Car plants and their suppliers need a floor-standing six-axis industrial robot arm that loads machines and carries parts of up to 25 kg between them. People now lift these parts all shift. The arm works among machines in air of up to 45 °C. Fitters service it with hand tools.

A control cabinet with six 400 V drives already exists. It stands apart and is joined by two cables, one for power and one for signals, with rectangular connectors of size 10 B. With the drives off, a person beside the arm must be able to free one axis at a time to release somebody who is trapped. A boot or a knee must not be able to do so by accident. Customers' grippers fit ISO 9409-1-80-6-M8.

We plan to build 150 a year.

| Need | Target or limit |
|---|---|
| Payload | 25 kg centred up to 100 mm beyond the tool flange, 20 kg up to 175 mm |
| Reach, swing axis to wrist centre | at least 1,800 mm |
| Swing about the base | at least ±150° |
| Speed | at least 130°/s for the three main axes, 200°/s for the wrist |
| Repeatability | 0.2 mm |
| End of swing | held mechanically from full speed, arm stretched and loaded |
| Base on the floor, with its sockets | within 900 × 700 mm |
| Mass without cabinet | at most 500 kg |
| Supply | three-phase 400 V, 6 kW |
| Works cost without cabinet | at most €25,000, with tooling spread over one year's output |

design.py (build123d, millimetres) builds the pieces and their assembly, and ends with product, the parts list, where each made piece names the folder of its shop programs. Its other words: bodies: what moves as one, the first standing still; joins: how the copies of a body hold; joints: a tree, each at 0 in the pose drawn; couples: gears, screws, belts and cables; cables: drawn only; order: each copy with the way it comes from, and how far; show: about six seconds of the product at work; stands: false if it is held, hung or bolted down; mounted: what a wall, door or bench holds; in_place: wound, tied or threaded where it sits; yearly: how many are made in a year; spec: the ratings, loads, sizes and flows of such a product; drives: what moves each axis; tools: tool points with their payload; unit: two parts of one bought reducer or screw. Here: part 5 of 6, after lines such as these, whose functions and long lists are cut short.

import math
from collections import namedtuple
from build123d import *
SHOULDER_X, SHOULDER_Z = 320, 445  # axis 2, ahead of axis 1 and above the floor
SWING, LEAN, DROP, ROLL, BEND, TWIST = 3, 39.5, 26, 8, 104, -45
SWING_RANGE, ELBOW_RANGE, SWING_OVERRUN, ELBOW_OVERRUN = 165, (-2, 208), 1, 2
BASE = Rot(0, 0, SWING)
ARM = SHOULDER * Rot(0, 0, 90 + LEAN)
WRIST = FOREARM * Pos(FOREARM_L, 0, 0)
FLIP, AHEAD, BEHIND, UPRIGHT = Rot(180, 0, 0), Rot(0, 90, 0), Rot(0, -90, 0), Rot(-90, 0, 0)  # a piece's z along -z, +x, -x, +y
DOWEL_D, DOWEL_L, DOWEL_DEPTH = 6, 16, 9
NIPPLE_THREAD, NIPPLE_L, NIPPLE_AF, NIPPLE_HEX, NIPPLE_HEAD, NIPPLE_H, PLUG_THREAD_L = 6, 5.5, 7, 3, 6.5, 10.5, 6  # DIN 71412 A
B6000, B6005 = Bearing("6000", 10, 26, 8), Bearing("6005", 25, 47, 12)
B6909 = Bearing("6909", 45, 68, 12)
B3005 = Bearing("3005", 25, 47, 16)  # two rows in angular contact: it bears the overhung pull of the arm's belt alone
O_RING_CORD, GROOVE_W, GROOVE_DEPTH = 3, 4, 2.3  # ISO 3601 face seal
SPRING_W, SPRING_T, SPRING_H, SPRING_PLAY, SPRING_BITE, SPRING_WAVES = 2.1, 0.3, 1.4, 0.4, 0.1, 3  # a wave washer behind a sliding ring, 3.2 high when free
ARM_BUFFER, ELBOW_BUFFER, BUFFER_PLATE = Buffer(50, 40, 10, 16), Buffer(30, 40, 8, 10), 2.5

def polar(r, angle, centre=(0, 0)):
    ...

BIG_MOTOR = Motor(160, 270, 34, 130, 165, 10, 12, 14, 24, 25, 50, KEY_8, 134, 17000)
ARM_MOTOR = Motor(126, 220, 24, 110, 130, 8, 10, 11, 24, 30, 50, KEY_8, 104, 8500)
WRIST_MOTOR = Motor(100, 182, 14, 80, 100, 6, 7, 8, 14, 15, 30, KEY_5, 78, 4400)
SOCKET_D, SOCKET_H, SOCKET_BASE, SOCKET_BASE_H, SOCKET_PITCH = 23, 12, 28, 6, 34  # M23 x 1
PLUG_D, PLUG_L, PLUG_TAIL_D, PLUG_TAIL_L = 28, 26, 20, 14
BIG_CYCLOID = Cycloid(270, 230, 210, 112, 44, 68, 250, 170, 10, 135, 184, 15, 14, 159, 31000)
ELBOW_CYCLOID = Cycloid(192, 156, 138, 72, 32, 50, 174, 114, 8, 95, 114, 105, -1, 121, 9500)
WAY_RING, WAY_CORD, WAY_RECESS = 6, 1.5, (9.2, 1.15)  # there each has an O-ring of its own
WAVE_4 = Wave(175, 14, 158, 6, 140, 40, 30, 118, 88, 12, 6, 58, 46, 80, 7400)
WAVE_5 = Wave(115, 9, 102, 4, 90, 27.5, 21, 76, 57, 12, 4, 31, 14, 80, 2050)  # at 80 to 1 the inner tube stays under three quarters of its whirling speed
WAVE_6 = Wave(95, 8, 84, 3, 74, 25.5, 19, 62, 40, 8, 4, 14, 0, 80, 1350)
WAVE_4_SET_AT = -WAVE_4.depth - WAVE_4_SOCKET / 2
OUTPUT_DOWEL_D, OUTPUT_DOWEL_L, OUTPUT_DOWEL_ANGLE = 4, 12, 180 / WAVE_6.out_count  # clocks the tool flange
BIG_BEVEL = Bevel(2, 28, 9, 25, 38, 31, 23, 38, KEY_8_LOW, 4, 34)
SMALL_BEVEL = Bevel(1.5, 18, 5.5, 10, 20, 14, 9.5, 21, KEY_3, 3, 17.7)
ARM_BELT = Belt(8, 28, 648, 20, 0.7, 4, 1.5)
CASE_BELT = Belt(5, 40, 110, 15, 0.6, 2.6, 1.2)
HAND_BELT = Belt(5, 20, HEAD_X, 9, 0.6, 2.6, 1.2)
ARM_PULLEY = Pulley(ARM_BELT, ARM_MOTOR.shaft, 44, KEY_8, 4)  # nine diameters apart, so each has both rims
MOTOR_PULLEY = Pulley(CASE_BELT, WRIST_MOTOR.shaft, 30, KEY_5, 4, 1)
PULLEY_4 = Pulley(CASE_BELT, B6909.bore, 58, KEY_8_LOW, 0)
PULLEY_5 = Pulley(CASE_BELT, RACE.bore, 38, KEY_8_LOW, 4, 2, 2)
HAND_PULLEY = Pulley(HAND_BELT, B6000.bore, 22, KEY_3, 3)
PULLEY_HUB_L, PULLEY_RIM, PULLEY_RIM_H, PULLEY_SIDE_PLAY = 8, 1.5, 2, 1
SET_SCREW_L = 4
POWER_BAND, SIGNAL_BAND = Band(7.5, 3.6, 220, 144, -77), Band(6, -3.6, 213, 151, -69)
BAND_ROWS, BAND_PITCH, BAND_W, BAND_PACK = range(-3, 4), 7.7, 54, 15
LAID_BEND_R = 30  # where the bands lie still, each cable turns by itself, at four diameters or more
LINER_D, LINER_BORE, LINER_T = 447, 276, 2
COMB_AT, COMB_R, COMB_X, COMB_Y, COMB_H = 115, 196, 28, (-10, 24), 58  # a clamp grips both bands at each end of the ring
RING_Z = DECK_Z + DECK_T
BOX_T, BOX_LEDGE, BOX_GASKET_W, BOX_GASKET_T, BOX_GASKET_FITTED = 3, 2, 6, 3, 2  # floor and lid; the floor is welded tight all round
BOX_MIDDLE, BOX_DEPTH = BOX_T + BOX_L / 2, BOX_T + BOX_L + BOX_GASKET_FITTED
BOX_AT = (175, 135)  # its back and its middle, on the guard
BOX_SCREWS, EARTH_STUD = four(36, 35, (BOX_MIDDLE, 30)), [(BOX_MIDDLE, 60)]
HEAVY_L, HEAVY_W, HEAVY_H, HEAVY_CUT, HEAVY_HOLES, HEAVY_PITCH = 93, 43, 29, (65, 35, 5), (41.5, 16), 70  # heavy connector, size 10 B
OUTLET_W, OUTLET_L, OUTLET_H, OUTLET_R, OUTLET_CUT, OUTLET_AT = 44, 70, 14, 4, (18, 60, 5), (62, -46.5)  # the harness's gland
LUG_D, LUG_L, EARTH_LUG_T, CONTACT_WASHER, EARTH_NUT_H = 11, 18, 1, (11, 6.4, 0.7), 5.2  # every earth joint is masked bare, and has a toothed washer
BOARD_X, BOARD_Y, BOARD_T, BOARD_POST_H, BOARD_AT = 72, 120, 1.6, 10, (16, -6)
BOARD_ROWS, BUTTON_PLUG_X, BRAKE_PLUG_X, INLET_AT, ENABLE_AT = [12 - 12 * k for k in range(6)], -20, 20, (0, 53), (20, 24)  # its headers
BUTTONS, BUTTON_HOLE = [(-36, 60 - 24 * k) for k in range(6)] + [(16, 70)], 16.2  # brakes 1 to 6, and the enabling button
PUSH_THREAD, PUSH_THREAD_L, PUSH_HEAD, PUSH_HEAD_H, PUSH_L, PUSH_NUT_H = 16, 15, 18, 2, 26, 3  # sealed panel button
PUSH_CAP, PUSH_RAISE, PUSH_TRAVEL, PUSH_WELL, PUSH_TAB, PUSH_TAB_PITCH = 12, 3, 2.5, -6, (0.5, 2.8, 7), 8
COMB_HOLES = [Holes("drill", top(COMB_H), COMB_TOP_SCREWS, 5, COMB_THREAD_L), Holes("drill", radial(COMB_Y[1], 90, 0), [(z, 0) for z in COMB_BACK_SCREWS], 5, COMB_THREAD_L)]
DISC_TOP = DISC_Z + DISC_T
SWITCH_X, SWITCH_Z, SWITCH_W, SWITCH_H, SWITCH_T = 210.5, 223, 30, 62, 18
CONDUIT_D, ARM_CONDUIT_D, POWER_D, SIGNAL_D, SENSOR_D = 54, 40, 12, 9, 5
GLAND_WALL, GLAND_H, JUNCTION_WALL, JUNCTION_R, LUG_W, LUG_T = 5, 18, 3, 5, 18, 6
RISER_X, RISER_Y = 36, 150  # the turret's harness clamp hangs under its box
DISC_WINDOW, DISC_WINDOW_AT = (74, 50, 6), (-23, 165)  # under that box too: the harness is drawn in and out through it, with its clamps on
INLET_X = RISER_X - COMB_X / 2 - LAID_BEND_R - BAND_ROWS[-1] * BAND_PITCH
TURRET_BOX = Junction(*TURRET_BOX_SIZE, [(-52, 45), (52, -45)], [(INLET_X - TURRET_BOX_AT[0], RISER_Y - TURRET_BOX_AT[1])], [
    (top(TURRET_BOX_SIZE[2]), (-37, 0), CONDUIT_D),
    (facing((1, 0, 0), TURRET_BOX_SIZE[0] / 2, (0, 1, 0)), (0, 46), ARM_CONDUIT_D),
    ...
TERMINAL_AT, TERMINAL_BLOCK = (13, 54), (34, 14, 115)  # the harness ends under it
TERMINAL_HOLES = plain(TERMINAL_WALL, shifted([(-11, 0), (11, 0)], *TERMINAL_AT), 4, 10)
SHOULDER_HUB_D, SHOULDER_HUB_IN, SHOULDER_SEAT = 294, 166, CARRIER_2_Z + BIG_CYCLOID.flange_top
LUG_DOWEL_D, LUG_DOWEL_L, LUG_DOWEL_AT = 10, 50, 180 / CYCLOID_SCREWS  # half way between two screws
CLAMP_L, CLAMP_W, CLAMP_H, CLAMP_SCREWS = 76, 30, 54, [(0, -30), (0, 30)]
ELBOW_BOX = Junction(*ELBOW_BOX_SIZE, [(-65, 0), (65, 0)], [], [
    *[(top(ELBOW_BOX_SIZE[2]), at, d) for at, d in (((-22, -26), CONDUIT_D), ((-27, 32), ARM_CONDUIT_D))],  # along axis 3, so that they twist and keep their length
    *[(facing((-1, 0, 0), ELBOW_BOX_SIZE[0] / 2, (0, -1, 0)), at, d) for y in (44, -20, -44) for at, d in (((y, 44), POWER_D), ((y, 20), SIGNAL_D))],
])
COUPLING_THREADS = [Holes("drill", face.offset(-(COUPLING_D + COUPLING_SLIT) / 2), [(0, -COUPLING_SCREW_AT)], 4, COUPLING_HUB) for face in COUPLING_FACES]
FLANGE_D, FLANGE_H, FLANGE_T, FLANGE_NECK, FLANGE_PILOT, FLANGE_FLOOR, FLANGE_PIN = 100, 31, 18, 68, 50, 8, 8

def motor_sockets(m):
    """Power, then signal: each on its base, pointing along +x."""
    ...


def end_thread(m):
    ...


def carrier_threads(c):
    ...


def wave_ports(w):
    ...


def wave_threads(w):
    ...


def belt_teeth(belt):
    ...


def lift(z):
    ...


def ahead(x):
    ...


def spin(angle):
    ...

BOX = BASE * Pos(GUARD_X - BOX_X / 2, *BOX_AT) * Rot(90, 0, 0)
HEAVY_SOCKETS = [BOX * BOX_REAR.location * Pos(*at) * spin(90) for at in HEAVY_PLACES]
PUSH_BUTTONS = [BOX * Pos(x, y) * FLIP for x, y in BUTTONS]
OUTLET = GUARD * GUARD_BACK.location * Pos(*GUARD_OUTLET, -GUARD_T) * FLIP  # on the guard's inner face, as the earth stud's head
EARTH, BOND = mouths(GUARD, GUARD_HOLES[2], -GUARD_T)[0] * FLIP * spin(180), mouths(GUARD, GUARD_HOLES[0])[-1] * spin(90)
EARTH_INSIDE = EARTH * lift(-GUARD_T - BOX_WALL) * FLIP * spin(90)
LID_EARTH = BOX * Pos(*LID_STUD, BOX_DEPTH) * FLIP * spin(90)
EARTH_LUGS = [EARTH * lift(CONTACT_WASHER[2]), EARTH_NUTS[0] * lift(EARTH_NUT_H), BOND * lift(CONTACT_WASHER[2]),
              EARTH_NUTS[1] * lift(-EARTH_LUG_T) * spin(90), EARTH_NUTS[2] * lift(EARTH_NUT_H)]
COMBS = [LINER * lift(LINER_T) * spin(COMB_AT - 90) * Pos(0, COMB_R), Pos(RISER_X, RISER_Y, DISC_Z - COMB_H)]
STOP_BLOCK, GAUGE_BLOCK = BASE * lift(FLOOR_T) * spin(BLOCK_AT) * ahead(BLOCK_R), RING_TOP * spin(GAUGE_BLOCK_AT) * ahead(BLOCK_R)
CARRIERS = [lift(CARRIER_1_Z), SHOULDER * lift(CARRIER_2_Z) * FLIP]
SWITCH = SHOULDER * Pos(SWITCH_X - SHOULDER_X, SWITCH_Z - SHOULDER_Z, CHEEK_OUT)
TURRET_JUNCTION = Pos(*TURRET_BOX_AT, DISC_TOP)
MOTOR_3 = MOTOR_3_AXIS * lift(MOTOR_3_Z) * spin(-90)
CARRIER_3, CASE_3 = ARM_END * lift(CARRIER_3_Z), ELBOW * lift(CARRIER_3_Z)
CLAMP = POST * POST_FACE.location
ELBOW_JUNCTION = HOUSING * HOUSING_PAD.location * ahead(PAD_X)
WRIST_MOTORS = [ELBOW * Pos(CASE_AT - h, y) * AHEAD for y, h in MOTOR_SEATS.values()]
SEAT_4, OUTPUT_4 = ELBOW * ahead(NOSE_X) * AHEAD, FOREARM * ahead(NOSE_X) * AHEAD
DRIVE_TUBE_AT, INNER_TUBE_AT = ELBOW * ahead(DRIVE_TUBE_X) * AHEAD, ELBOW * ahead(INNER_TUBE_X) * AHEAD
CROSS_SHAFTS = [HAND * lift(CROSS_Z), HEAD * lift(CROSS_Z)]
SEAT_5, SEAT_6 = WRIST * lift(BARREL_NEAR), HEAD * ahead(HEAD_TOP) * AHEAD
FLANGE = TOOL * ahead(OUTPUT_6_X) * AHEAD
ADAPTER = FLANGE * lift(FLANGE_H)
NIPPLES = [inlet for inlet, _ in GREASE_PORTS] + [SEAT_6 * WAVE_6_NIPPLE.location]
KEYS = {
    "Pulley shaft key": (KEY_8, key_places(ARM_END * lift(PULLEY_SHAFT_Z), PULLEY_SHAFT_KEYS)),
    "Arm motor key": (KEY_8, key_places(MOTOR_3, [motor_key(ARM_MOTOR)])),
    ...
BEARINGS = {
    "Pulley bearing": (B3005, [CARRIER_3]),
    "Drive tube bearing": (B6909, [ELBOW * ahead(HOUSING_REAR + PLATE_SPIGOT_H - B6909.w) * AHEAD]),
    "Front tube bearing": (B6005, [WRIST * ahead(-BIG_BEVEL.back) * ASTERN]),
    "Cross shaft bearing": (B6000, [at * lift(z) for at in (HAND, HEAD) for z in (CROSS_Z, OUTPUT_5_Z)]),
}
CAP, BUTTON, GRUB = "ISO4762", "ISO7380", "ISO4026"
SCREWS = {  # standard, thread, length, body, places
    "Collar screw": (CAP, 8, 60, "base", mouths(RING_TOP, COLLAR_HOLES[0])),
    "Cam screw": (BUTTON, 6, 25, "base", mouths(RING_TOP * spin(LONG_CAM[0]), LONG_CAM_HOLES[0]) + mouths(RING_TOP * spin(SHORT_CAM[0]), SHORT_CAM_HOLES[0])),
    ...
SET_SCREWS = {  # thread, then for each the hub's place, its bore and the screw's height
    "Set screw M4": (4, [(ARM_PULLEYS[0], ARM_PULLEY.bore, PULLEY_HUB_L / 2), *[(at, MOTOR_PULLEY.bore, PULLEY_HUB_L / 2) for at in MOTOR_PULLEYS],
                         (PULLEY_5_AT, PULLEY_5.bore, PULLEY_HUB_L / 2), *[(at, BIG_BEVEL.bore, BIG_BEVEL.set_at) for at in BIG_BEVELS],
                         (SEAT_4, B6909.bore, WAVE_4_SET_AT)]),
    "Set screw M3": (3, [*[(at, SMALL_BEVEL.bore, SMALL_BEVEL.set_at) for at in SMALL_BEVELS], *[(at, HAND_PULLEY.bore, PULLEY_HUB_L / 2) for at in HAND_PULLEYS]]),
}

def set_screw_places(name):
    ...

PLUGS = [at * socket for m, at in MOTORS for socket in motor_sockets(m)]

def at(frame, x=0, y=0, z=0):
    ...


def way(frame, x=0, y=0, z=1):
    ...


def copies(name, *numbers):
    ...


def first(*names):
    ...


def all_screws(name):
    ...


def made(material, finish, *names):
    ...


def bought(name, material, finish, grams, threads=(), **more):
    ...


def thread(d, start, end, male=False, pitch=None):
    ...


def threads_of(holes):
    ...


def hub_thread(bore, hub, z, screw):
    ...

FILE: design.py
def motor_pieces(name, m, sold_as):
    sockets = [thread(SOCKET_D, at(s), at(s, z=SOCKET_H), True, 1) for s in motor_sockets(m)]
    return {
        f"{name} case": bought(sold_as, "aluminium", "black paint", 0.24 * m.grams, sockets),
        f"{name} stator": bought(sold_as, "laminated steel, copper windings", "copper", 0.38 * m.grams),
        f"{name} rotor": bought(sold_as, "steel with magnets", "bright steel", 0.21 * m.grams, [t for holes in end_thread(m) for t in threads_of(holes)]),
        f"{name} bearing": bought(sold_as, "bearing steel", "ground steel", 0.01 * m.grams),
        f"{name} brake": bought(sold_as, "steel", "zinc steel", 0.12 * m.grams),
        f"{name} resolver": bought(sold_as, "laminated steel, copper windings", "green plastic", 0.03 * m.grams),
    }


def cycloid_pieces(name, c, sold_as):
    return {
        f"{name} case": bought(sold_as, "alloy steel", "grey steel", 0.36 * c.grams),
        f"{name} carrier": bought(sold_as, "alloy steel", "bright steel", 0.5 * c.grams, threads_of(carrier_threads(c))),
        f"{name} input gear": bought(sold_as, "case-hardened steel", "blackened steel", 0.036 * c.grams),
        f"{name} bearing": bought(sold_as, "bearing steel", "ground steel", 0.05 * c.grams),
        f"{name} seal": bought(sold_as, "rubber FKM", "black rubber", 0.004 * c.grams),
    }


def wave_pieces(name, w, sold_as):
    return {
        f"{name} housing": bought(sold_as, "alloy steel", "grey steel", 0.6 * w.grams, [t for holes in wave_ports(w) for t in threads_of(holes)]),
        f"{name} flexspline": bought(sold_as, "alloy steel", "bright steel", 0.26 * w.grams, threads_of(wave_threads(w))),
        f"{name} wave generator": bought(sold_as, "alloy steel", "blackened steel", 0.135 * w.grams, hub_thread(B6909.bore, w.shaft, WAVE_4_SET_AT, 4) if w is WAVE_4 else ()),
        f"{name} seal": bought(sold_as, "rubber FKM", "black rubber", 0.005 * w.grams),
    }


def pulley_piece(p, grams):
    sold_as = f"timing pulley HTD {p.belt.pitch}M, {p.belt.teeth} teeth, {p.belt.w} mm belt, {('one flange', 'two flanges')[p.rims - 1]}, bore {p.bore}, keyway {p.key.w}"
    return bought(sold_as, "aluminium 6061", "aluminium", grams, hub_thread(p.bore, p.hub, PULLEY_HUB_L / 2, p.set_screw) if p.set_screw else ())


def belt_piece(belt, grams):
    return bought(f"timing belt HTD {belt.pitch}M, {belt.w} wide, endless, {belt_teeth(belt) * belt.pitch} long", "rubber", "black rubber", grams, flexible=True)


def bevel_piece(g, grams):
    return bought(f"mitre bevel gear, module {g.module}, {g.teeth} teeth, bore {g.bore}, keyway {g.key.w}, hardened", "case-hardened steel", "bright steel", grams,
                  hub_thread(g.bore, g.hub, g.set_at, g.set_screw))


def buffer_pieces(name, b):
    sold_as, size = f"polyurethane stop buffer {b.d} x {b.h} M{b.screw}, 95 Shore A", math.pi * b.d**2 / 4000
    return {
        f"{name} plate": bought(sold_as, "zinc steel", "zinc steel", 7.85 * size * BUFFER_PLATE + 0.006 * b.screw**2 * b.stud, [thread(b.screw, (0, 0, 0), (0, 0, -b.stud), True)]),
        f"{name} rubber": bought(sold_as, "polyurethane rubber", "black rubber", 1.15 * size * (b.h - BUFFER_PLATE)),
    }


def spring_piece(b, newtons, grams):
    outer = b.d - SPRING_PLAY
    return bought(f"wave spring washer for bearing {b.name}, {outer:g} x {outer - 2 * SPRING_W:g} x {SPRING_T}, {newtons} N", "spring steel", "blackened steel", grams, flexible=True)


def motor_fixed(name, n):
    return [f"{name} {part}-{n}" for part in ("case", "stator", "brake", "resolver") + ("seal",) * (name == "Big motor")] + copies(f"{name} bearing", 2 * n - 1, 2 * n)


def motor_whole(name, n):
    return motor_fixed(name, n) + [f"{name} rotor-{n}"]


def cycloid_fixed(name, n):
    return [f"{name} case-{n}", f"{name} seal-{n}"] + copies(f"{name} bearing", 2 * n - 1, 2 * n)


def cycloid_whole(name, n):
    return cycloid_fixed(name, n) + [f"{name} carrier-{n}"]


def wave_whole(name):
    return first(*(f"{name} {part}" for part in ("housing", "flexspline", "wave generator", "seal")))


def bearing(name, n=1):
    return [f"{name} inner ring-{n}", f"{name} outer ring-{n}"]


def screws_on(body):
    return [copy for name, screw in SCREWS.items() if screw[3] == body for copy in all_screws(name)]


def put(names, frame=None, travel=0, x=0, y=0, z=1):
    """A step of the assembly: it comes from this side of the frame, and so far."""
    step = {"put": [names] if isinstance(names, str) else names}
    return {**step, "from": way(frame, x, y, z), "travel": travel} if frame is not None else step


def fasten(name):
    return put(all_screws(name), SCREWS[name][4][0], SCREWS[name][2] + 5)


def put_round(names, *moves):
    """It comes round a corner. Each move is a frame and a distance along its z, from the piece's place outward."""
    return put(names) | {"path": [[distance * v for v in way(frame)] for frame, distance in moves]}


def key_in(name, n):
    return put(f"{name}-{n}", KEYS[name][1][n - 1], 10)


def lock(name, n):
    return put(f"{name}-{n}", set_screw_places(name)[n - 1], 14)


def buffer_in(name, n, frame, b):
    return put([f"{name} plate-{n}", f"{name} rubber-{n}"], frame, b.stud + 2)


def grease_fittings(n):
    return put([f"Grease nipple-{n}", f"Grease plug-{n}"], NIPPLES[n - 1], 40)


def through_window(n):
    x, y, _ = at(COMBS[n - 1], 0, sum(COMB_Y) / 2)
    return put(f"Harness clamp-{n}") | {"path": [[DISC_WINDOW_AT[0] - x, DISC_WINDOW_AT[1] - y, 0], [0, 0, 120]]}


def each_in(name, travel):
    """Screws that point different ways."""
    return [put(copy, place, travel) for copy, place in zip(all_screws(name), SCREWS[name][4])]


def plug_in(motor):
    return put(copies("Motor plug", 2 * motor - 1, 2 * motor), PLUGS[2 * motor - 1], 20)

def group(name, *steps):
    return {"group": name, "steps": list(steps)}


def hinge(name, on, moves, frame, axis, limits=None):
    return {"name": name, "type": "hinge", "on": on, "moves": moves, "at": at(frame), "axis": way(frame, *axis), **({"range": limits} if limits else {})}


def joined(how, one, *others):
    return [[one, other, how] for other in others]


WORLD, X, Z, MINUS_X, MINUS_Z = Location(), (1, 0, 0), (0, 0, 1), (-1, 0, 0), (0, 0, -1)
WHITE, YELLOW, BLACK, DARK = "#e6e2d8 paint", "#d9a520 paint", "#17171a paint", "#3b3e45 paint"
S355, ALUMINIUM, SHEET_ALUMINIUM, CAST_ALUMINIUM = "structural steel S355", "aluminium 6061-T6", "aluminium 5052-H32", "aluminium A356"
BIG_SERVO = "AC servo motor 160, 400 V, 6.7 kW, 16 N m, 4000 rpm, with shaft seal, 24 V brake 22 N m, resolver and PTC thermal protector"
ELBOW_REDUCER = "cycloidal reducer with main bearings, size 60, 121 to 1, 600 N m"
REDUCER_5 = "strain wave reducer, high-torque unit 25 with keyed and sealed hollow input, 80 to 1, 82 N m"
REAR_BEARING = "drawn cup needle bearing HK3016-2RS, 30 x 37 x 16, sealed"
PUSH_BUTTON = "panel push button 16 mm, momentary, raised, IP67, 24 V 3 A"
BUTTON_NUMBERS = range(1, len(BUTTONS) + 1)


# ---------------------------------------------------------------- cables
def out_of(frame, distance=0):
    return (frame * lift(distance)).position


def glands(frame, box):
    """The mouth of each gland, with z the way its cable leaves."""
    return [frame * face.location * Pos(*place, GLAND_H) for face, place, _ in box.glands]


def hose(d, *stations):
    """Each station is a body, a point on it, and the way that the cable runs there."""
    return {"d": d, "finish": "black rubber", "through": [[body, [round(v, 1) for v in p], [round(v, 3) for v in Vector(along).normalized()]] for body, p, along in stations]}


def rounded(d, body, *corners, most=math.inf):
    """The stations of a cable on one body, round a row of corners, each bent as gently as its legs allow, or to the radius given."""
    corners = [Vector(corner) for corner in corners]
    legs = [b - a for a, b in zip(corners, corners[1:])]
    turns = [0] + [math.tan(math.radians(a.get_angle(b)) / 2) for a, b in zip(legs, legs[1:])] + [0]
    room = [leg.length / (before + after + 1e-9) for leg, before, after in zip(legs, turns, turns[1:])]  # the radius that a leg leaves to its two bends
    stations = [(body, corners[0], legs[0])]
    for k in range(1, len(legs)):
        r, into, out = min(max(most, d / turns[k]), *room[k - 1:k + 1]), legs[k - 1].normalized(), legs[k].normalized()
        crown = [((out - into).normalized() * (math.hypot(1, turns[k]) - 1), into + out)] if turns[k] > 0.6 else []
        for step, along in [(-into * turns[k], into), *crown, (out * turns[k], out)]:
            point = corners[k] + step * r
            if min((point - other).length for other in (stations[-1][1], corners[-1])) > d:
                stations.append((body, point, along))
    return stations + [(body, corners[-1], legs[-1])]


def cable(d, body, *corners):
    return hose(d, *rounded(d, body, *corners))


def leaving(body, frame):
    return body, out_of(frame), way(frame)


def entering(body, frame):
    return body, out_of(frame), way(frame, z=-1)


def turret_lead(d, gland, corners, plug):
    """From a gland of the turret's box to a plug, square to both."""
    start = TURRET_GLANDS[gland]
    return cable(d, "turret", out_of(start), out_of(start, LEAD_OUT * d), *corners, out_of(plug, LEAD_OUT * d), out_of(plug))


def wrist_lead(n, motor, signal):
    """Hangs in a loop of spare length under the wrist motors; the first loop is the innermost."""
    d, gland, plug = (SIGNAL_D if signal else POWER_D), ELBOW_GLANDS[2 + 2 * n + signal], PLUG_TAILS[2 * motor - 2 + signal]
    spread, y = (2 * n + signal) * LOOP_PITCH, LOOP_Y[signal]
    loop = [(x + i * spread, y, z + j * spread) for x, z, i, j in LOOP]
    return cable(d, "elbow", out_of(gland), out_of(gland, LOOP_START - 1.5 * spread), *loop, (out_of(plug).X, y, out_of(plug).Z), out_of(plug))


def round_about(body, frame, r, start, end, step):
    """Stations on an arc about a frame's z, no more than a step apart."""
    count = math.ceil(abs(end - start) / step)
    places = [frame * spin(start + (end - start) * k / count) * ahead(r) for k in range(count + 1)]
    return [(body, at(place), way(place, 0, end - start, 0)) for place in places]


def tangent_x(r, angle, y):
    """Where the tangent of a circle at this angle crosses y."""
    c, s = polar(1, angle)
    return (r - y * s) / c


def box_way(band, row):
    """A cable's corners in the connector box. The three lowest of each band step aside, and end on its socket beside the others; the brakes' cable ends on the board."""
    y, depth, low = OUTLET_AT[1] + row * BAND_PITCH, OUTLET_AT[0] - band.lane, row < 0
    if (band, row) == (POWER_BAND, BAND_ROWS[-1]):
        brakes = header(BRAKE_PLUG_X, BOARD_ROWS[2])
        return [(*brakes, HEADER_TOP), (brakes[0], y, depth)]
    rise, aside = HEAVY_PITCH * (band is SIGNAL_BAND) - low * BAND_ROWS[0] * BAND_PITCH, low * math.copysign(BOX_ASIDE, band.lane)
    x0, x1 = (x + BOX_STAGGER * (row - low * BAND_ROWS[0]) for x in BOX_BENDS[:2])
    return [(SOCKET_TAIL, y + rise, depth - aside), (x0, y + rise, depth - aside), (x1, y, depth - aside), (BOX_BENDS[2], y, depth)]


def ring_cable(band, row):
    """From the connector box into the pedestal, up through the deck, round the ring and back, and up into the turret's box. row counts up from the middle of the band."""
    up, fixed, turning = row * BAND_PITCH, COMB_R + band.lane, RISER_Y - band.lane
    low, ring, first_clamp, last_clamp = (z + up for z in (BOX_AT[1] + OUTLET_AT[1], RING_Z + LINER_T + (BAND_W + 1) / 2, *[at(comb, z=COMB_H / 2)[2] for comb in COMBS]))
    comb, across = BASE * spin(COMB_AT - 90), BOX_AT[0] - OUTLET_AT[0] + band.lane
    foot, head = -COMB_X / 2 - LAID_BEND_R - (row - BAND_ROWS[0]) * BAND_PITCH, INLET_X + up
    outer = round_about("base", BASE * lift(ring), band.outer, COMB_AT - 90 + RING_ENTRY, band.bend_at, 30)
    bend = round_about("base", BASE * spin(band.bend_at) * Pos((band.outer + band.inner) / 2, 0, ring), (band.outer - band.inner) / 2, 0, -180, 45)
    inner = round_about("turret", lift(ring), band.inner, SWING + band.bend_at, RING_EXIT, 30)
    in_base = [*[at(BOX, *corner) for corner in box_way(band, row)], at(comb, tangent_x(across, 180 - COMB_AT, fixed), fixed, low), at(comb, foot, fixed, low),
               at(comb, foot, fixed, first_clamp), at(comb, tangent_x(band.outer, RING_ENTRY, fixed), fixed, first_clamp), outer[0][1]]
    in_turret = [inner[-1][1], (tangent_x(band.inner, RING_EXIT, turning), turning, last_clamp), (head, turning, last_clamp),
                 (head, turning, DISC_TOP + TERMINAL_AT[1] - TERMINAL_BLOCK[1] / 2)]
    return hose(band.d, *rounded(band.d, "base", *in_base, most=LAID_BEND_R)[:-1], *outer, *bend[1:-1], *inner, *rounded(band.d, "turret", *in_turret, most=LAID_BEND_R)[1:])


def box_wire(d, *corners):
    return cable(d, "base", *[at(BOX, *corner) for corner in corners])


def header(x, y):
    """A header of the board, in the box."""
    return BOARD_AT[0] + x, BOARD_AT[1] + y


def button_lead(button, plug):
    return box_wire(BUTTON_LEAD_D, (*button, PUSH_L + PUSH_TAB[2]), (*button, BUTTON_LEAD_Z), (*header(*plug), BUTTON_LEAD_Z), (*header(*plug), HEADER_TOP))


LEAD_OUT = 5  # diameters to a lead's first corner
LOOP = [(-415, 930, 1.2, 0), (-340, 765, 1, -1), (-510, 765, -1, -1), (-470, 980, -1, 0)]  # corners, and the way that each further loop moves them
LOOP_Y, LOOP_PITCH, LOOP_START = (150, 134), 10, 165
SOCKET_TAIL, BOX_BENDS, BOX_STAGGER, BOX_ASIDE = -58, (-42, 8, 56), 4.5, 9  # along the harness, in the connector box
RING_ENTRY, RING_EXIT = 60, 38  # where it meets the collar and leaves the drum, from the way that it runs through each clamp
HEADER_TOP, BUTTON_LEAD_D, BUTTON_LEAD_Z = 24, 2.5, 42
GREAT_LOOP = [  # hangs behind the turret, above the connector box, and swings with it; its 2.4 m pay out as the arm reaches forward
    ("turret", (-90, 140, 580), (-0.15, -0.35, 0.9)), ("turret", (-310, -5, 750), (-1, -0.3, -0.1)), ("turret", (-485, -60, 600), (-0.3, -0.1, -1)),
    ("turret", (-480, 85, 335), (0.2, 0.9, -0.4)), ("turret", (-355, 420, 510), (0.3, 0.3, 0.9)),
    ("elbow", (-290, 435, 805), (0.1, -0.1, 1)), ("elbow", (-265, 375, 1015), (0.2, -0.5, 0.9)),
]
ARM_BOWS = [  # the signal conduit passes axis 2 behind its motor, and slides in its holder
    ("turret", (195, 170, 271), (1, 0.1, 0)), ("turret", (290, 181, 310), (1, 0.1, 1)), ("turret", (330, 185, 406), Z), ("turret", (311, 185, 476), (-0.5, 0, 0.85)),
    ("turret", (258, 185, 526), (-0.9, 0, 0.47)), ("upper arm", (80, 181, 618), (-0.9, 0, 0.47)),
    ("upper arm", (-165, 290, 865), (-0.2, 0.5, 0.9)), ("elbow", (-235, 280, 1045), (-0.3, -0.7, 0.9)),
]
MOTOR_2_CORNERS = [[(112, 277, 330)], [(127, 250, 365)]]  # power and signal
MOTOR_3_BOWS = [(POWER_D, (60, 284, 285)), (SIGNAL_D, (70, 264, 285))]  # they cross axis 2 on its line
SWITCH_CORNERS = [(130, 242, 246), (248, 80, 246)]  # between the stop dog and the conduit
BOX_WIRES = [  # 24 V and the two channels to the board, and earth to its stud
    [(SOCKET_TAIL, header(*INLET_AT)[1], 47), (*header(*INLET_AT), 47), (*header(*INLET_AT), HEADER_TOP)],
    [(SOCKET_TAIL, -21, 50), (0, -21, 50), (57.5, 15, BOX_MIDDLE), (57.5, EARTH_STUD[0][1] - LUG_L, BOX_MIDDLE)],
]
LID_STRAP = [  # from that stud to the lid's, in a loop that lets the lid be laid aside
    *[at(EARTH_LUGS[3], x, 0, SENSOR_D / 2) for x in (LUG_L, 42)], at(BOX, 35, -60, 94), *[at(EARTH_LUGS[4], x, 0, SENSOR_D / 2) for x in (100, LUG_L)],
]
EARTH_STRAP = [at(EARTH_LUGS[n], x, 0, SENSOR_D / 2) for n, x in ((2, LUG_L), (2, 50), (0, 67), (0, LUG_L))]  # from the floor plate to the stud
TURRET_GLANDS, ELBOW_GLANDS = glands(TURRET_JUNCTION, TURRET_BOX), glands(ELBOW_JUNCTION, ELBOW_BOX)
PLUG_TAILS = [plug * lift(PLUG_L + PLUG_TAIL_L) for plug in PLUGS]
HOLDER = ("upper arm", at(CLAMP, 0, 0, CLAMP_H / 2), way(ARM, 1, 0, 0))
SWITCH_TAIL = SWITCH * Pos(SWITCH_W / 2, 14, SWITCH_T / 2) * AHEAD
CABLES = [
    hose(CONDUIT_D, leaving("turret", TURRET_GLANDS[0]), *GREAT_LOOP, entering("elbow", ELBOW_GLANDS[0])),
    hose(ARM_CONDUIT_D, leaving("turret", TURRET_GLANDS[1]), *ARM_BOWS[:-2], HOLDER, *ARM_BOWS[-2:], entering("elbow", ELBOW_GLANDS[1])),
    *[cable(d, "turret", out_of(gland), (out_of(gland).X, out_of(gland).Y, out_of(plug).Z), out_of(plug))
      for d, gland, plug in zip((POWER_D, SIGNAL_D), TURRET_GLANDS[2:], PLUG_TAILS)],
    *[turret_lead((POWER_D, SIGNAL_D)[k], 4 + k, corners, PLUG_TAILS[2 + k]) for k, corners in enumerate(MOTOR_2_CORNERS)],
    *[hose(d, leaving("turret", TURRET_GLANDS[6 + k]), ("turret", bow, X), ("turret", (SHOULDER_X, bow[1], SHOULDER_Z), Z), entering("upper arm", PLUG_TAILS[4 + k]))
      for k, (d, bow) in enumerate(MOTOR_3_BOWS)],
    turret_lead(SENSOR_D, 8, SWITCH_CORNERS, SWITCH_TAIL),
    *[wrist_lead(n, motor, signal) for n, motor in enumerate((4, 6, 5)) for signal in (0, 1)],
    *[ring_cable(band, row) for band in (POWER_BAND, SIGNAL_BAND) for row in BAND_ROWS],
    *[box_wire(SENSOR_D, *corners) for corners in BOX_WIRES],
    *[button_lead(button, plug) for button, plug in zip(BUTTONS, [(BUTTON_PLUG_X, y) for y in BOARD_ROWS] + [ENABLE_AT])],
    *[cable(SENSOR_D, "base", *strap) for strap in (EARTH_STRAP, LID_STRAP)],
]

product = {
    "name": "SR 25 six-axis industrial robot",
    "yearly": 150,
    "pieces": {
        **made(S355, WHITE, "Floor plate", "Foot rail", "Pedestal drum", "Pedestal deck", "Ring block", "Gauge block", "Turret disc", "Turret cheek", "Rear wall", "Front wall",
               "Buffer bracket", "Stop dog", "Shoulder hub", "Elbow hub", "Inner skin", "Outer skin", "Arm edge", "Stop lug", "Buffer holder", "Zero mark", "Hoist block",
               "Root flange", "Forearm tube", "Ear flange"),
        **made(S355, "blackened steel", "Elbow lug"),
        **made("mild steel S235", DARK, "Ring plate", "Ring collar", "Collar hatch"),
        **made("mild steel S235", "blackened steel", "Crush cup", "Pulley spacer"),
        **made("mild steel S235", "#565b69 paint", "Long cam", "Short cam"),
        **made("mild steel S235", BLACK, "Guard", "Connector box", "Box floor", "Motor plate", "Conduit post"),
        **made("steel DC01", BLACK, "Drip sheet", "Box lid"),
        **made(SHEET_ALUMINIUM, BLACK, "Shoulder cover", "Elbow cover", "Service cover", "Button shroud"),
        **made(SHEET_ALUMINIUM, YELLOW, "Side cover"),
        **made("rubber NBR", "black rubber", "Service gasket", "Side gasket", "Gap ring"),
        **made("foam", "black rubber", "Box gasket"),  # closed-cell EPDM
        **made("acetal (POM)", "black plastic", "Harness liner"),
        **made("phosphor bronze", "bronze", "Steady bush"),
        **made(CAST_ALUMINIUM, WHITE, "Elbow housing"),  # solution-treated and aged to T6
        **made(CAST_ALUMINIUM, YELLOW, "Wrist head"),  # likewise
        **made("ductile iron", WHITE, "Wrist carrier"),
        **made(ALUMINIUM, BLACK, "Bearing plate", "Belt case"),
        **made(ALUMINIUM, WHITE, "Root hub", "Far cover", "Gauge post"),
        **made(ALUMINIUM, YELLOW, "Side housing"),
        **made(ALUMINIUM, "aluminium", "Bearing sleeve", "Adapter plate", "Harness drum"),
        **made("alloy steel 42CrMo4", "steel", "Pulley shaft", "Cross shaft", "Tool flange"),
        **made("steel C45", "steel", "Drive tube", "Inner tube"),
        **made("hardened shaft steel", "ground steel", "Central shaft"),
        **made("FR4", "green", "Brake release board"),
        **motor_pieces("Big motor", BIG_MOTOR, BIG_SERVO),
        "Big motor seal": bought(BIG_SERVO, "rubber FKM", "black rubber", 10),
        **motor_pieces("Arm motor", ARM_MOTOR, "AC servo motor 126, 400 V, 2 kW, 6.5 N m, 3000 rpm, with 24 V brake 10 N m, resolver and PTC thermal protector"),
        **motor_pieces("Wrist motor", WRIST_MOTOR, "AC servo motor 100, 400 V, 1 kW, 2.6 N m, 4000 rpm, with 24 V brake 3.2 N m, resolver and PTC thermal protector"),
        # Reducers and bevel gears run in grease, which is changed every 10000 hours; the flanges of their rooms are joined with sealant.
        # Each reducer is drawn as case, output and input, without its discs, pins and teeth
        **cycloid_pieces("Big reducer", BIG_CYCLOID, "cycloidal reducer with main bearings, size 200, 159 to 1, 2000 N m, tilting moment 5500 N m"),
        **cycloid_pieces("Elbow reducer", ELBOW_CYCLOID, ELBOW_REDUCER),
        "Elbow reducer input seal": bought(ELBOW_REDUCER, "rubber FKM", "black rubber", 12),
        **wave_pieces("Reducer 4", WAVE_4, "strain wave reducer, unit 40 with keyed hollow input, 80 to 1, 206 N m"),
        **wave_pieces("Reducer 5", WAVE_5, REDUCER_5),
        "Reducer 5 inner seal": bought(REDUCER_5, "rubber FKM", "black rubber", 3),
        **wave_pieces("Reducer 6", WAVE_6, "strain wave reducer, high-torque unit 20 with keyed input shaft, 80 to 1, 44 N m"),
        "Arm pulley": pulley_piece(ARM_PULLEY, 230),
        "Motor pulley": pulley_piece(MOTOR_PULLEY, 160),
        "Drive tube pulley": pulley_piece(PULLEY_4, 100),
        "Inner tube pulley": pulley_piece(PULLEY_5, 145),
        "Hand pulley": pulley_piece(HAND_PULLEY, 30),
        "Arm belt": belt_piece(ARM_BELT, 170),
        "Case belt": belt_piece(CASE_BELT, 22),
        "Hand belt": belt_piece(HAND_BELT, 10),
        "Big bevel gear": bevel_piece(BIG_BEVEL, 120),
        "Small bevel gear": bevel_piece(SMALL_BEVEL, 22),
        "Coupling": bought("bellows servo coupling 32 x 41, 10 N m, clamping hubs, bores 10 and 14, keyways", "stainless steel", "stainless steel", 150,
                           [t for holes in COUPLING_THREADS for t in threads_of(holes)]),
        **{f"{name} {ring} ring": {"bought": f"BEARING {b.name}"} for name, (b, _) in BEARINGS.items() for ring in ("inner", "outer") if b not in (B6909, B3005)},
        **{f"Drive tube bearing {ring} ring": bought("ball bearing 6909-2RS, 45 x 68 x 12", "bearing steel", "ground steel", grams) for ring, grams in (("inner", 50), ("outer", 80))},
        **{f"Pulley bearing {ring} ring": bought("double-row angular contact ball bearing 3005-2RS, 25 x 47 x 16", "bearing steel", "ground steel", grams)
           for ring, grams in (("inner", 40), ("outer", 65))},
        "Needle bearing cup": bought("drawn cup needle bearing HK1010, 10 x 14 x 10", "case-hardened sheet steel", "bright steel", 2.25),
        "Needle bearing needles": bought("drawn cup needle bearing HK1010, 10 x 14 x 10", "bearing steel 100Cr6 needles in a steel cage", "bright steel", 1.84),
        "Thrust washer": bought("thrust washer 10 x 20 x 2, bronze with PTFE on both faces", "phosphor bronze", "bronze", 4),
        "Rear tube bearing cup": bought(REAR_BEARING, "case-hardened sheet steel", "bright steel", 15),
        "Rear tube bearing needles": bought(REAR_BEARING, "bearing steel 100Cr6 needles in a steel cage", "bright steel", 16),
        "Rear tube bearing inner ring": bought("needle bearing inner ring LR25x30x16.5, 25 x 30 x 16.5", "bearing steel", "ground steel", 27),
        "Keeper washer": bought("large or penny washer ISO7093 M4, 12 x 1, zinc steel", "mild steel", "zinc steel", 0.77),
        "Cross shaft wave washer": spring_piece(B6000, 40, 0.37),
        "Head seal": bought("rotary shaft seal DIN 3760 A 12 x 32 x 7", "rubber FKM", "black rubber", 8),
        "Grease nipple": bought("grease nipple DIN 71412 A M6", "steel", "zinc steel", 3, [thread(NIPPLE_THREAD, (0, 0, 0), (0, 0, -NIPPLE_L), True)]),
        "Grease plug": {"bought": f"{GRUB} M{NIPPLE_THREAD}x{PLUG_THREAD_L}"},  # with thread sealant
        **{name: bought(f"parallel key DIN6885 A {k.w} x {k.h} x {k.length}", "steel C45", "bright steel", 0.007 * k.w * k.h * k.length) for name, (k, _) in KEYS.items()},
        "Big O-ring": {"bought": f"ORING {BIG_CYCLOID.o_ring}x{O_RING_CORD}", "material": "rubber NBR"},
        "Elbow O-ring": {"bought": f"ORING {ELBOW_CYCLOID.o_ring}x{O_RING_CORD}", "material": "rubber NBR"},
        "Grease way O-ring": {"bought": f"ORING {WAY_RING}x{WAY_CORD}", "material": "rubber NBR"},
        "Sealing cap": bought("sealing cap 42 x 7, rubber-covered steel", "rubber NBR", "black rubber", 10),
        "Window cap": bought("sealing cap 26 x 6.5, rubber-covered steel", "rubber NBR", "black rubber", 5),
        **buffer_pieces("Buffer", ARM_BUFFER),
        **buffer_pieces("Elbow buffer", ELBOW_BUFFER),
        "Range switch": bought("inductive multiple limit switch 24 V, two tracks, shielded for flush mounting in steel, range 3 mm", "PBT", "#77808f plastic", 90),
        "Push button body": bought(PUSH_BUTTON, "stainless steel", "stainless steel", 13.7, [thread(PUSH_THREAD, (0, 0, 0), (0, 0, -PUSH_THREAD_L), True, 1)]),
        "Push button cap": bought(PUSH_BUTTON, "stainless steel", "stainless steel", 2.3),
        "Push button nut": bought("panel nut M16 x 1", "brass", "nickel", 2.4, [thread(PUSH_THREAD, (0, 0, 0), (0, 0, PUSH_NUT_H), False, 1)]),
        "Turret junction box": bought("die-cast junction box 140 x 70 x 130 with terminals and conduit glands, IP65", "aluminium", WHITE, 1300, threads_of(TERMINAL_HOLES)),
        "Elbow junction box": bought("die-cast junction box 110 x 120 x 60 with terminals and conduit glands, IP65", "aluminium", BLACK, 900),
        "Motor plug": bought("circular plug M23, keyed, 630 V, 28 A", "zinc", "nickel", 110, [thread(SOCKET_D, (0, 0, 0), (0, 0, SOCKET_H), False, 1)]),
        "Power socket": bought("heavy connector socket, size 10 B, keyed, 500 V, 6 pins of 40 A, 12 of 16 A and earth", "aluminium", "#2a2c30 paint", 260),
        "Signal socket": bought("heavy connector socket, size 10 B, keyed, 50 V, 72 pins of 10 A", "aluminium", "#2a2c30 paint", 260),
        "Harness gland": bought("split cable entry frame for 14 cables of 6 to 7.5, with slit inserts and gasket, IP65", "PA6", "black plastic", 40),
        "Harness clamp": bought("stacking strain-relief clamp for two rows of 7 cables, with rubber inlays", "aluminium", "aluminium", 80, [t for holes in COMB_HOLES for t in threads_of(holes)]),
        "Contact washer": bought("serrated lock washer DIN 6798 A 6.4", "spring steel", "zinc steel", 0.35),
        "Earth lug": bought("ring terminal M6 for 4 mm2, protective earth", "copper", "tin", 2),
        "Earth nut": {"bought": "ISO4032 M6"},
        "Socket nut": {"bought": "ISO4032 M4"},
        "Conduit clamp": bought("sliding holder for conduit 40", "PA6", "black plastic", 140),
        "Board post": bought("hexagon standoff M3 x 10, female-female", "brass", "brass", 1.7, [thread(3, (0, 0, 0), (0, 0, BOARD_POST_H))]),
        "Lid post": bought("hexagon standoff M4 x 100, female-female", "steel", "zinc steel", 34, [thread(4, (0, 0, 0), (0, 0, BOX_DEPTH - BOX_T))]),
        "Box nut": {"bought": "ISO4032 M5"},
        "Belt motor washer": {"bought": "ISO7089 M5"},
        "Head washer": {"bought": "ISO7089 M8"},
        "Motor plate washer": {"bought": "ISO7089 M8"},
        "Pulley end washer": bought("shaft end washer 8.4 x 30 x 6, hardened", "hardened steel", "blackened steel", 31),
        "Case dowel": {"bought": f"ISO2338 {DOWEL_D}x{DOWEL_L}"},
        "Lug dowel": bought(f"hardened dowel pin {LUG_DOWEL_D} m6 x {LUG_DOWEL_L}, steel, ISO 8734", "hardened steel, 60 HRC", "ground steel", 30.8),
        "Link dowel": {"bought": f"ISO2338 {DOWEL_D}x{DOWEL_L}"},
        "Output dowel": {"bought": f"ISO2338 {OUTPUT_DOWEL_D}x{OUTPUT_DOWEL_L}"},
        "Flange dowel": {"bought": f"ISO2338 {FLANGE_PIN}x{DOWEL_L}"},
        # Screws are of class 12.9, button heads 10.9; set screws and every screw on a moving link go in with threadlocker.
        # In the castings they go two diameters deep or more, and are tightened as class 8.8: M6 to 10 N m, M8 to 24 N m.
        **{name: {"bought": f"{GRUB} M{d}x{SET_SCREW_L}"} for name, (d, _) in SET_SCREWS.items()},
        **{name: {"bought": f"{standard} M{d}x{length}"} for name, (standard, d, length, _, _) in SCREWS.items()},
    },
    "bodies": {
        "base": first("Floor plate"),
        "turret": first("Turret disc", "Turret cheek", "Rear wall", "Front wall", "Buffer bracket", "Stop dog", "Harness drum", "Range switch", "Turret junction box") + screws_on("turret")
        + copies("Big reducer carrier", 1, 2) + copies("Big O-ring", 1, 2, 3, 4) + motor_fixed("Big motor", 1) + motor_fixed("Big motor", 2)
        + [copy for name in ("Buffer plate", "Buffer rubber", "Crush cup", "Grease nipple", "Grease plug") for copy in copies(name, 1, 2)]
        + copies("Motor plug", 1, 2, 3, 4) + ["Harness clamp-2"],
        "upper arm": first("Shoulder hub", "Elbow hub", "Inner skin", "Outer skin", "Stop lug", "Zero mark", "Shoulder cover", "Elbow cover", "Service gasket", "Service cover",
                           "Conduit post", "Conduit clamp", "Motor plate", "Arm belt", "Pulley bearing outer ring", "Elbow reducer carrier", "Elbow O-ring") + screws_on("upper arm")
        + first("Buffer holder", "Hoist block", "Elbow reducer input seal") + copies("Elbow buffer plate", 1, 2) + copies("Elbow buffer rubber", 1, 2) + ["Grease nipple-3", "Grease plug-3"]
        + copies("Arm edge", 1, 2) + copies("Motor plate washer", 1, 2, 3, 4) + cycloid_fixed("Big reducer", 2) + motor_fixed("Arm motor", 1) + copies("Motor plug", 5, 6)
        + copies("Grease way O-ring", 1, 2),
        "elbow": first("Elbow housing", "Elbow junction box", "Bearing plate", "Belt case", "Drive tube bearing outer ring", "Reducer 4 housing", "Reducer 4 seal") + screws_on("elbow")
        + cycloid_fixed("Elbow reducer", 1) + copies("Case dowel", 1, 2) + copies("Case belt", 1, 2) + copies("Motor plug", *range(7, 13))
        + first("Elbow lug", "Lug dowel", "Gauge post") + copies("Belt motor washer", *range(1, 9)) + copies("Window cap", 1, 2)
        + [copy for n in (1, 2, 3) for copy in motor_fixed("Wrist motor", n)],
        "forearm": first("Reducer 4 flexspline", "Root hub", "Root flange", "Forearm tube", "Ear flange", "Bearing sleeve", "Front tube bearing outer ring", "Wrist carrier", "Far cover",
                         "Cross shaft bearing outer ring", "Reducer 5 housing", "Reducer 5 seal") + screws_on("forearm") + copies("Link dowel", 1, 2) + ["Grease nipple-4", "Grease plug-4"]
        + copies("Keeper washer", 1, 2) + ["Gap ring-1"],
        "hand": first("Reducer 5 flexspline", "Side housing", "Side gasket", "Side cover", "Sealing cap", "Hand belt", "Wrist head", "Reducer 6 housing", "Reducer 6 seal")
        + copies("Cross shaft bearing outer ring", 2, 3, 4) + copies("Cross shaft wave washer", 1, 2) + copies("Head washer", 1, 2, 3, 4) + copies("Grease plug", 5, 6)
        + ["Head seal-1", "Link dowel-3", "Grease nipple-5"] + screws_on("hand"),
        "flange": first("Reducer 6 flexspline", "Tool flange", "Output dowel", "Flange dowel", "Adapter plate") + screws_on("flange"),
        "rotor 1": ["Big motor rotor-1", "Big reducer input gear-1", "Swing gear screw-1"],
        "rotor 2": ["Big motor rotor-2", "Big reducer input gear-2", "Shoulder gear screw-1"],
        "rotor 3": first("Arm motor rotor", "Pulley spacer", "Arm motor key", "Arm pulley", "Set screw M4") + ["Pulley end washer-2"] + screws_on("rotor 3"),
        "input 3": first("Pulley shaft", "Elbow reducer input gear", "Pulley bearing inner ring", "Pulley end washer") + screws_on("input 3") + ["Arm pulley-2"] + copies("Pulley shaft key", 1, 2),
        "rotor 4": ["Wrist motor rotor-1", "Motor pulley-1", "Set screw M4-2"],
        "input 4": first("Drive tube", "Drive tube pulley", "Reducer 4 wave generator", "Drive tube bearing inner ring", "Rear tube bearing cup", "Rear tube bearing needles")
        + ["Drive tube key-1", "Tube key-3", "Set screw M4-7"],
        "rotor 5": ["Wrist motor rotor-2", "Motor pulley-2", "Set screw M4-3"],
        "inner tube": first("Inner tube", "Inner tube pulley", "Big bevel gear", "Rear tube bearing inner ring", "Front tube bearing inner ring", "Steady bush") + screws_on("inner tube")
        + copies("Needle bearing cup", 1, 2) + copies("Tube key", 1, 2) + copies("Set screw M4", 4, 5),
        "input 5": ["Reducer 5 wave generator-1", "Reducer 5 inner seal-1", "Big bevel gear-2", "Set screw M4-6"],
        "central shaft": first("Central shaft", "Coupling", "Small bevel gear") + ["Wrist motor rotor-3"] + copies("Thrust washer", 1, 2) + copies("Needle bearing needles", 1, 2)
        + copies("Shaft key", 1, 2) + ["Set screw M3-1"] + screws_on("central shaft"),
        "lower cross shaft": ["Cross shaft-1", "Small bevel gear-2", "Hand pulley-1"] + copies("Cross shaft bearing inner ring", 1, 2) + copies("Shaft key", 3, 4) + copies("Set screw M3", 2, 5),
        "upper cross shaft": ["Cross shaft-2", "Small bevel gear-3", "Hand pulley-2"] + copies("Cross shaft bearing inner ring", 3, 4) + copies("Shaft key", 5, 6) + copies("Set screw M3", 3, 6),
        "input 6": ["Reducer 6 wave generator-1", "Small bevel gear-4", "Set screw M3-4"],
        **{f"button {n}": [f"Push button cap-{n}"] for n in BUTTON_NUMBERS},
    },
    "joins": [  # the welds are MAG fillet welds; the cheek's inner one is left off beside the three nearest screws of the first reducer
        *joined("weld", "Floor plate-1", "Pedestal drum-1", "Foot rail-1", "Foot rail-2"), *joined("weld", "Pedestal drum-1", "Pedestal deck-1"),
        *joined("weld", "Ring block-1", "Floor plate-1", "Pedestal deck-1"), *joined("weld", "Connector box-1", "Box floor-1"),
        *joined("weld", "Turret disc-1", "Turret cheek-1", "Rear wall-1", "Front wall-1", "Stop dog-1"), *joined("weld", "Turret cheek-1", "Rear wall-1", "Front wall-1", "Buffer bracket-1"),
        *[join for skin in ("Inner skin-1", "Outer skin-1") for join in joined("weld", skin, "Shoulder hub-1", "Elbow hub-1", "Arm edge-1", "Arm edge-2")],
        *joined("weld", "Shoulder hub-1", "Arm edge-1", "Arm edge-2", "Stop lug-1"), *joined("weld", "Elbow hub-1", "Arm edge-1", "Arm edge-2", "Zero mark-1", "Buffer holder-1"),
        *joined("weld", "Hoist block-1", "Elbow hub-1", "Arm edge-2"), *joined("weld", "Forearm tube-1", "Root flange-1", "Ear flange-1"),
        *joined("press", "Pulley shaft-1", "Pulley bearing inner ring-1"),
        *joined("press", "Drive tube-1", "Drive tube bearing inner ring-1", "Rear tube bearing cup-1"), *joined("clamp", "Coupling-1", "Central shaft-1", "Wrist motor rotor-3"),
        *joined("press", "Inner tube-1", "Rear tube bearing inner ring-1", "Front tube bearing inner ring-1", *copies("Needle bearing cup", 1, 2)),
        *joined("glue", "Drive tube-1", "Drive tube pulley-1"),  # retaining compound
        *joined("press", "Cross shaft-1", *copies("Cross shaft bearing inner ring", 1, 2)), *joined("press", "Cross shaft-2", *copies("Cross shaft bearing inner ring", 3, 4)),
        *joined("press", "Elbow hub-1", "Pulley bearing outer ring-1"), *joined("press", "Bearing plate-1", "Drive tube bearing outer ring-1"),
        *joined("press", "Bearing sleeve-1", "Front tube bearing outer ring-1"), *joined("press", "Elbow housing-1", "Gauge post-1", "Lug dowel-1"),
        *joined("press", "Side housing-1", "Sealing cap-1"), *joined("press", "Wrist head-1", "Head seal-1", "Link dowel-3"),
        *joined("press", "Root hub-1", "Link dowel-1"), *joined("press", "Wrist carrier-1", "Link dowel-2", "Gap ring-1"), *joined("press", "Reducer 6 flexspline-1", "Output dowel-1"),
        *joined("press", "Belt case-1", *copies("Case dowel", 1, 2), *copies("Window cap", 1, 2)), *joined("press", "Tool flange-1", "Flange dowel-1"),
    ],

    "joints": [
        hinge("axis 1", "base", "turret", CARRIERS[0], Z, [SWING - SWING_RANGE, SWING + SWING_RANGE]),
        hinge("axis 2", "turret", "upper arm", ARM * lift(SHOULDER_SEAT), Z, [-155, 4]),
        hinge("axis 3", "upper arm", "elbow", CASE_3, Z, list(ELBOW_RANGE)),
        hinge("axis 4", "elbow", "forearm", OUTPUT_4, Z, [ROLL - 175, ROLL + 175]),
        hinge("axis 5", "forearm", "hand", SEAT_5, Z, [-BEND - 120, 120 - BEND]),
        hinge("axis 6", "hand", "flange", FLANGE, Z, [-TWIST - 360, 360 - TWIST]),
        hinge("motor 1", "turret", "rotor 1", CARRIERS[0], Z),
        hinge("motor 2", "turret", "rotor 2", CARRIERS[1], MINUS_Z),
        hinge("reducer input 3", "upper arm", "input 3", CARRIER_3, Z),
        hinge("motor 3", "upper arm", "rotor 3", MOTOR_3, Z),
        hinge("reducer input 4", "elbow", "input 4", DRIVE_TUBE_AT, Z),
        hinge("motor 4", "elbow", "rotor 4", WRIST_MOTORS[0], Z),
        hinge("reducer input 5", "forearm", "input 5", SEAT_5, Z),
        hinge("inner tube", "forearm", "inner tube", WRIST * ahead(-BIG_BEVEL.back), MINUS_X),
        hinge("motor 5", "elbow", "rotor 5", WRIST_MOTORS[1], MINUS_Z),
        hinge("reducer input 6", "hand", "input 6", SEAT_6, Z),
        hinge("upper cross shaft", "hand", "upper cross shaft", CROSS_SHAFTS[1], MINUS_Z),
        hinge("lower cross shaft", "forearm", "lower cross shaft", CROSS_SHAFTS[0], MINUS_Z),
        hinge("motor 6", "forearm", "central shaft", WRIST * ahead(-BIG_BEVEL.front), MINUS_X),
        *[hinge(f"button {n}", "base", f"button {n}", frame, MINUS_Z, [0, PUSH_TRAVEL]) | {"type": "slide"} for n, frame in enumerate(PUSH_BUTTONS, 1)],
    ],
    # The wrist's shafts lie one inside the other, so axis 4 also turns motors 5 and 6, and axis 5 motor 6, a turn for a turn; the controller allows for it.
    # Each cycloidal reducer has its motor on the carrier's side, so its ratio is counted from input to case.
    "couples": [
        {"follows": "motor 1", "drive": "axis 1", "ratio": BIG_CYCLOID.ratio, "between": ["Big reducer input gear-1", "Big reducer carrier-1"], "unit": True},
        {"follows": "motor 2", "drive": "axis 2", "ratio": -BIG_CYCLOID.ratio, "between": ["Big reducer input gear-2", "Big reducer case-2"], "unit": True},
        {"follows": "reducer input 3", "drive": "axis 3", "ratio": -ELBOW_CYCLOID.ratio, "between": first("Elbow reducer input gear", "Elbow reducer case"), "unit": True},
        {"follows": "motor 3", "drive": "reducer input 3", "between": copies("Arm pulley", 1, 2), "belt": "Arm belt-1"},
        *[{"follows": f"reducer input {n}", "drive": f"axis {n}", "ratio": -w.ratio, "between": first(f"Reducer {n} wave generator", f"Reducer {n} flexspline"), "unit": True}
          for n, w in ((4, WAVE_4), (5, WAVE_5), (6, WAVE_6))],
        {"follows": "motor 4", "drive": "reducer input 4", "between": first("Motor pulley", "Drive tube pulley"), "belt": "Case belt-1"},
        {"follows": "inner tube", "drive": "reducer input 5", "ratio": -1, "between": copies("Big bevel gear", 1, 2)},
        {"follows": "motor 5", "drive": "inner tube", "between": ["Motor pulley-2", "Inner tube pulley-1"], "belt": "Case belt-2"},
        {"follows": "upper cross shaft", "drive": "reducer input 6", "ratio": -1, "between": copies("Small bevel gear", 3, 4)},
        {"follows": "lower cross shaft", "drive": "upper cross shaft", "between": copies("Hand pulley", 1, 2), "belt": "Hand belt-1"},
        {"follows": "motor 6", "drive": "lower cross shaft", "ratio": -1, "between": copies("Small bevel gear", 1, 2)},
    ],
    # Each rating is the lesser of motor x ratio x efficiency and what the reducer bears.
    # At full reach with 25 kg, axis 2 holds four fifths of its rated torque, and its brake 22 x 159 = 3500 N m.
    # Load diagram: 25 kg with its centre up to 100 beyond the flange, 20 kg up to 175; axis 5 sets this.
    "drives": [
        {"joint": "axis 1", "by": ["Big motor stator-1", "Big motor rotor-1"], "rated": 2000, "peak": 4000, "speed": 148, "brake": True},
        {"joint": "axis 2", "by": ["Big motor stator-2", "Big motor rotor-2"], "rated": 2000, "peak": 4000, "speed": 148, "brake": True},
        {"joint": "axis 3", "by": first("Arm motor stator", "Arm motor rotor"), "rated": 600, "peak": 1500, "speed": 148, "brake": True},
        {"joint": "axis 4", "by": ["Wrist motor stator-1", "Wrist motor rotor-1"], "rated": 130, "peak": 350, "speed": 222, "brake": True},
        {"joint": "axis 5", "by": ["Wrist motor stator-2", "Wrist motor rotor-2"], "rated": 82, "peak": 178, "speed": 222, "brake": True, "with": "axis 4"},
        {"joint": "axis 6", "by": ["Wrist motor stator-3", "Wrist motor rotor-3"], "rated": 44, "peak": 96, "speed": 222, "brake": True, "with": "axis 4"},
    ],
    "tools": [{"on": "Tool flange-1", "at": at(ADAPTER), "payload_kg": 25}],
    # Rails, all from the control cabinet, which holds their fuses, through the two sockets of the connector box:
    #   six inverter outputs, 3 x 400 V, and earth by the lower socket; 24 V, 4.3 A for the brakes and 0.1 A for sensors, by the upper one.
    # Motors 1, 2: drives 1, 2, 11 A (22 A peak), 4 x 1.5 mm2 in the ring and 4 x 2.5 beyond.   Motor 3: drive 3, 4.5 A (13 A peak), 4 x 1 mm2.
    # Motors 4, 5, 6: drives 4, 5, 6, 2.3 A (7 A peak), 4 x 1 mm2.   The fourth core earths each motor, and its link with it; straps earth the base and the box's lid from its stud.
    #   Way: a screened cable of 7.5 for each motor in the ring's power band, turret box, then each motor's power lead; to motors 4 to 6 through the great loop and the elbow box.
    #   The ring's cables are made for drag chains: fine strands, thin ETFE cores (2.1 across at 1.5 mm2), a braid that is earthed at both ends, and a polyurethane sheath.
    # Brakes 1 to 6 (1, 1, 0.75, 0.5, 0.5, 0.5 A): outputs J1 to J6 of the brake release board, each behind a fuse of its own; by the power band's seventh cable
    #   (12 x 0.34 mm2), then as a pair beside each motor's cores.
    #   Channel 1 switches their plus by relay K1, channel 2 their return by K2; the cabinet reads both back by force-guided contacts before each start.
    #   A suppressor diode across each coil lets it fall in at once. With the drives off, the enabling button and one of the six others together lift one brake.
    # Resolvers and winding thermistors 1 to 6: feedback input of their drive, by each motor's signal lead, the arm's conduit and a screened cable of 6
    #   in the signal band (4 pairs of 0.14 mm2).
    #   The cabinet counts the motors' turns on a battery; the count is set at the gauge holes.
    # Range switch of axis 1: two 24 V inputs of the controller, by its own lead and the signal band's seventh cable. The inner track is overtravel, the outer alone the work zone.
    # Stop button, guard door and enabling switch: two channels in the cabinet; the drives brake the arm, then K1 and K2 drop and the six drives are cut.
    # The two conduits are corrugated and hold several cables; each is drawn as one smooth cable
    "cables": CABLES,
    "order": [
        put("Floor plate-1"), put(copies("Foot rail", 1, 2), WORLD, 20), put("Pedestal drum-1", WORLD, 20), put("Pedestal deck-1", WORLD, 20), put("Ring block-1", STOP_BLOCK, 60, 1, 0, 0),
        put("Drip sheet-1", BASE, 300, -1, 3, 0) | {"path": [[0, 0, 12], at(BASE, 0, 220, 0)]}, put("Drip sheet-2", BASE, 300, -1, -3, 0) | {"path": [[0, 0, 12], at(BASE, 0, -220, 0)]},
        fasten("Drip sheet screw"),
        group("connector box", put("Connector box-1"), put("Box floor-1", BOX, 20, z=-1),
              put(first("Power socket", "Signal socket"), HEAVY_SOCKETS[0], 20), fasten("Socket screw"), put_round(copies("Socket nut", *range(1, 9)), (HEAVY_SOCKETS[0], -10), (BOX, 110)),
              *[put([f"Push button body-{n}", f"Push button cap-{n}"], BOX, 40, z=-1) for n in BUTTON_NUMBERS], put(copies("Push button nut", *BUTTON_NUMBERS), BOX, 110),
              put("Guard-1", BASE, 30, 1, 0, 0), fasten("Box screw"), put("Harness gland-1", OUTLET, 20), fasten("Gland screw"), put_round(copies("Box nut", *range(1, 7)), (EARTH_INSIDE, 10), (BOX, 110)),
              put("Contact washer-1", EARTH, 20), put("Earth lug-1", EARTH, 20), fasten("Earth screw"),
              *[put_round(name, (EARTH_INSIDE, 20), (BOX, 70)) for name in ("Contact washer-2", "Earth nut-1", "Earth lug-2", "Earth lug-4", "Earth nut-2")],
              put(copies("Board post", *range(1, 7)), BOX, 110), fasten("Board post screw"), put("Brake release board-1", BOX, 110), fasten("Board screw"),
              put(copies("Lid post", 1, 2, 3, 4), BOX, 110), put("Button shroud-1", BOX, 20, z=-1), fasten("Post screw"), put("Box gasket-1", BOX, 20),
              group("lid", put("Box lid-1"), fasten("Lid earth screw"), *[put(name, LID_EARTH, 20) for name in ("Contact washer-4", "Earth nut-3", "Earth lug-5", "Earth nut-4")]),
              put("@lid", BOX, 30), fasten("Lid screw")),
        put("@connector box", BASE, 80, -1, 0, 0), fasten("Guard screw"), put("Contact washer-3", WORLD, 20), put("Earth lug-3", WORLD, 20), fasten("Bond screw"),
        put("Harness liner-1", WORLD, 130), put("Ring plate-1", WORLD, 130), put("Ring collar-1", WORLD, 120), fasten("Collar screw"),
        put(first("Long cam", "Short cam"), WORLD, 120), fasten("Cam screw"), put("Gauge block-1", WORLD, 120), fasten("Gauge block screw"),
        put(cycloid_whole("Big reducer", 1), WORLD, 200), fasten("Base reducer screw"), put("Big O-ring-1", WORLD, 100),
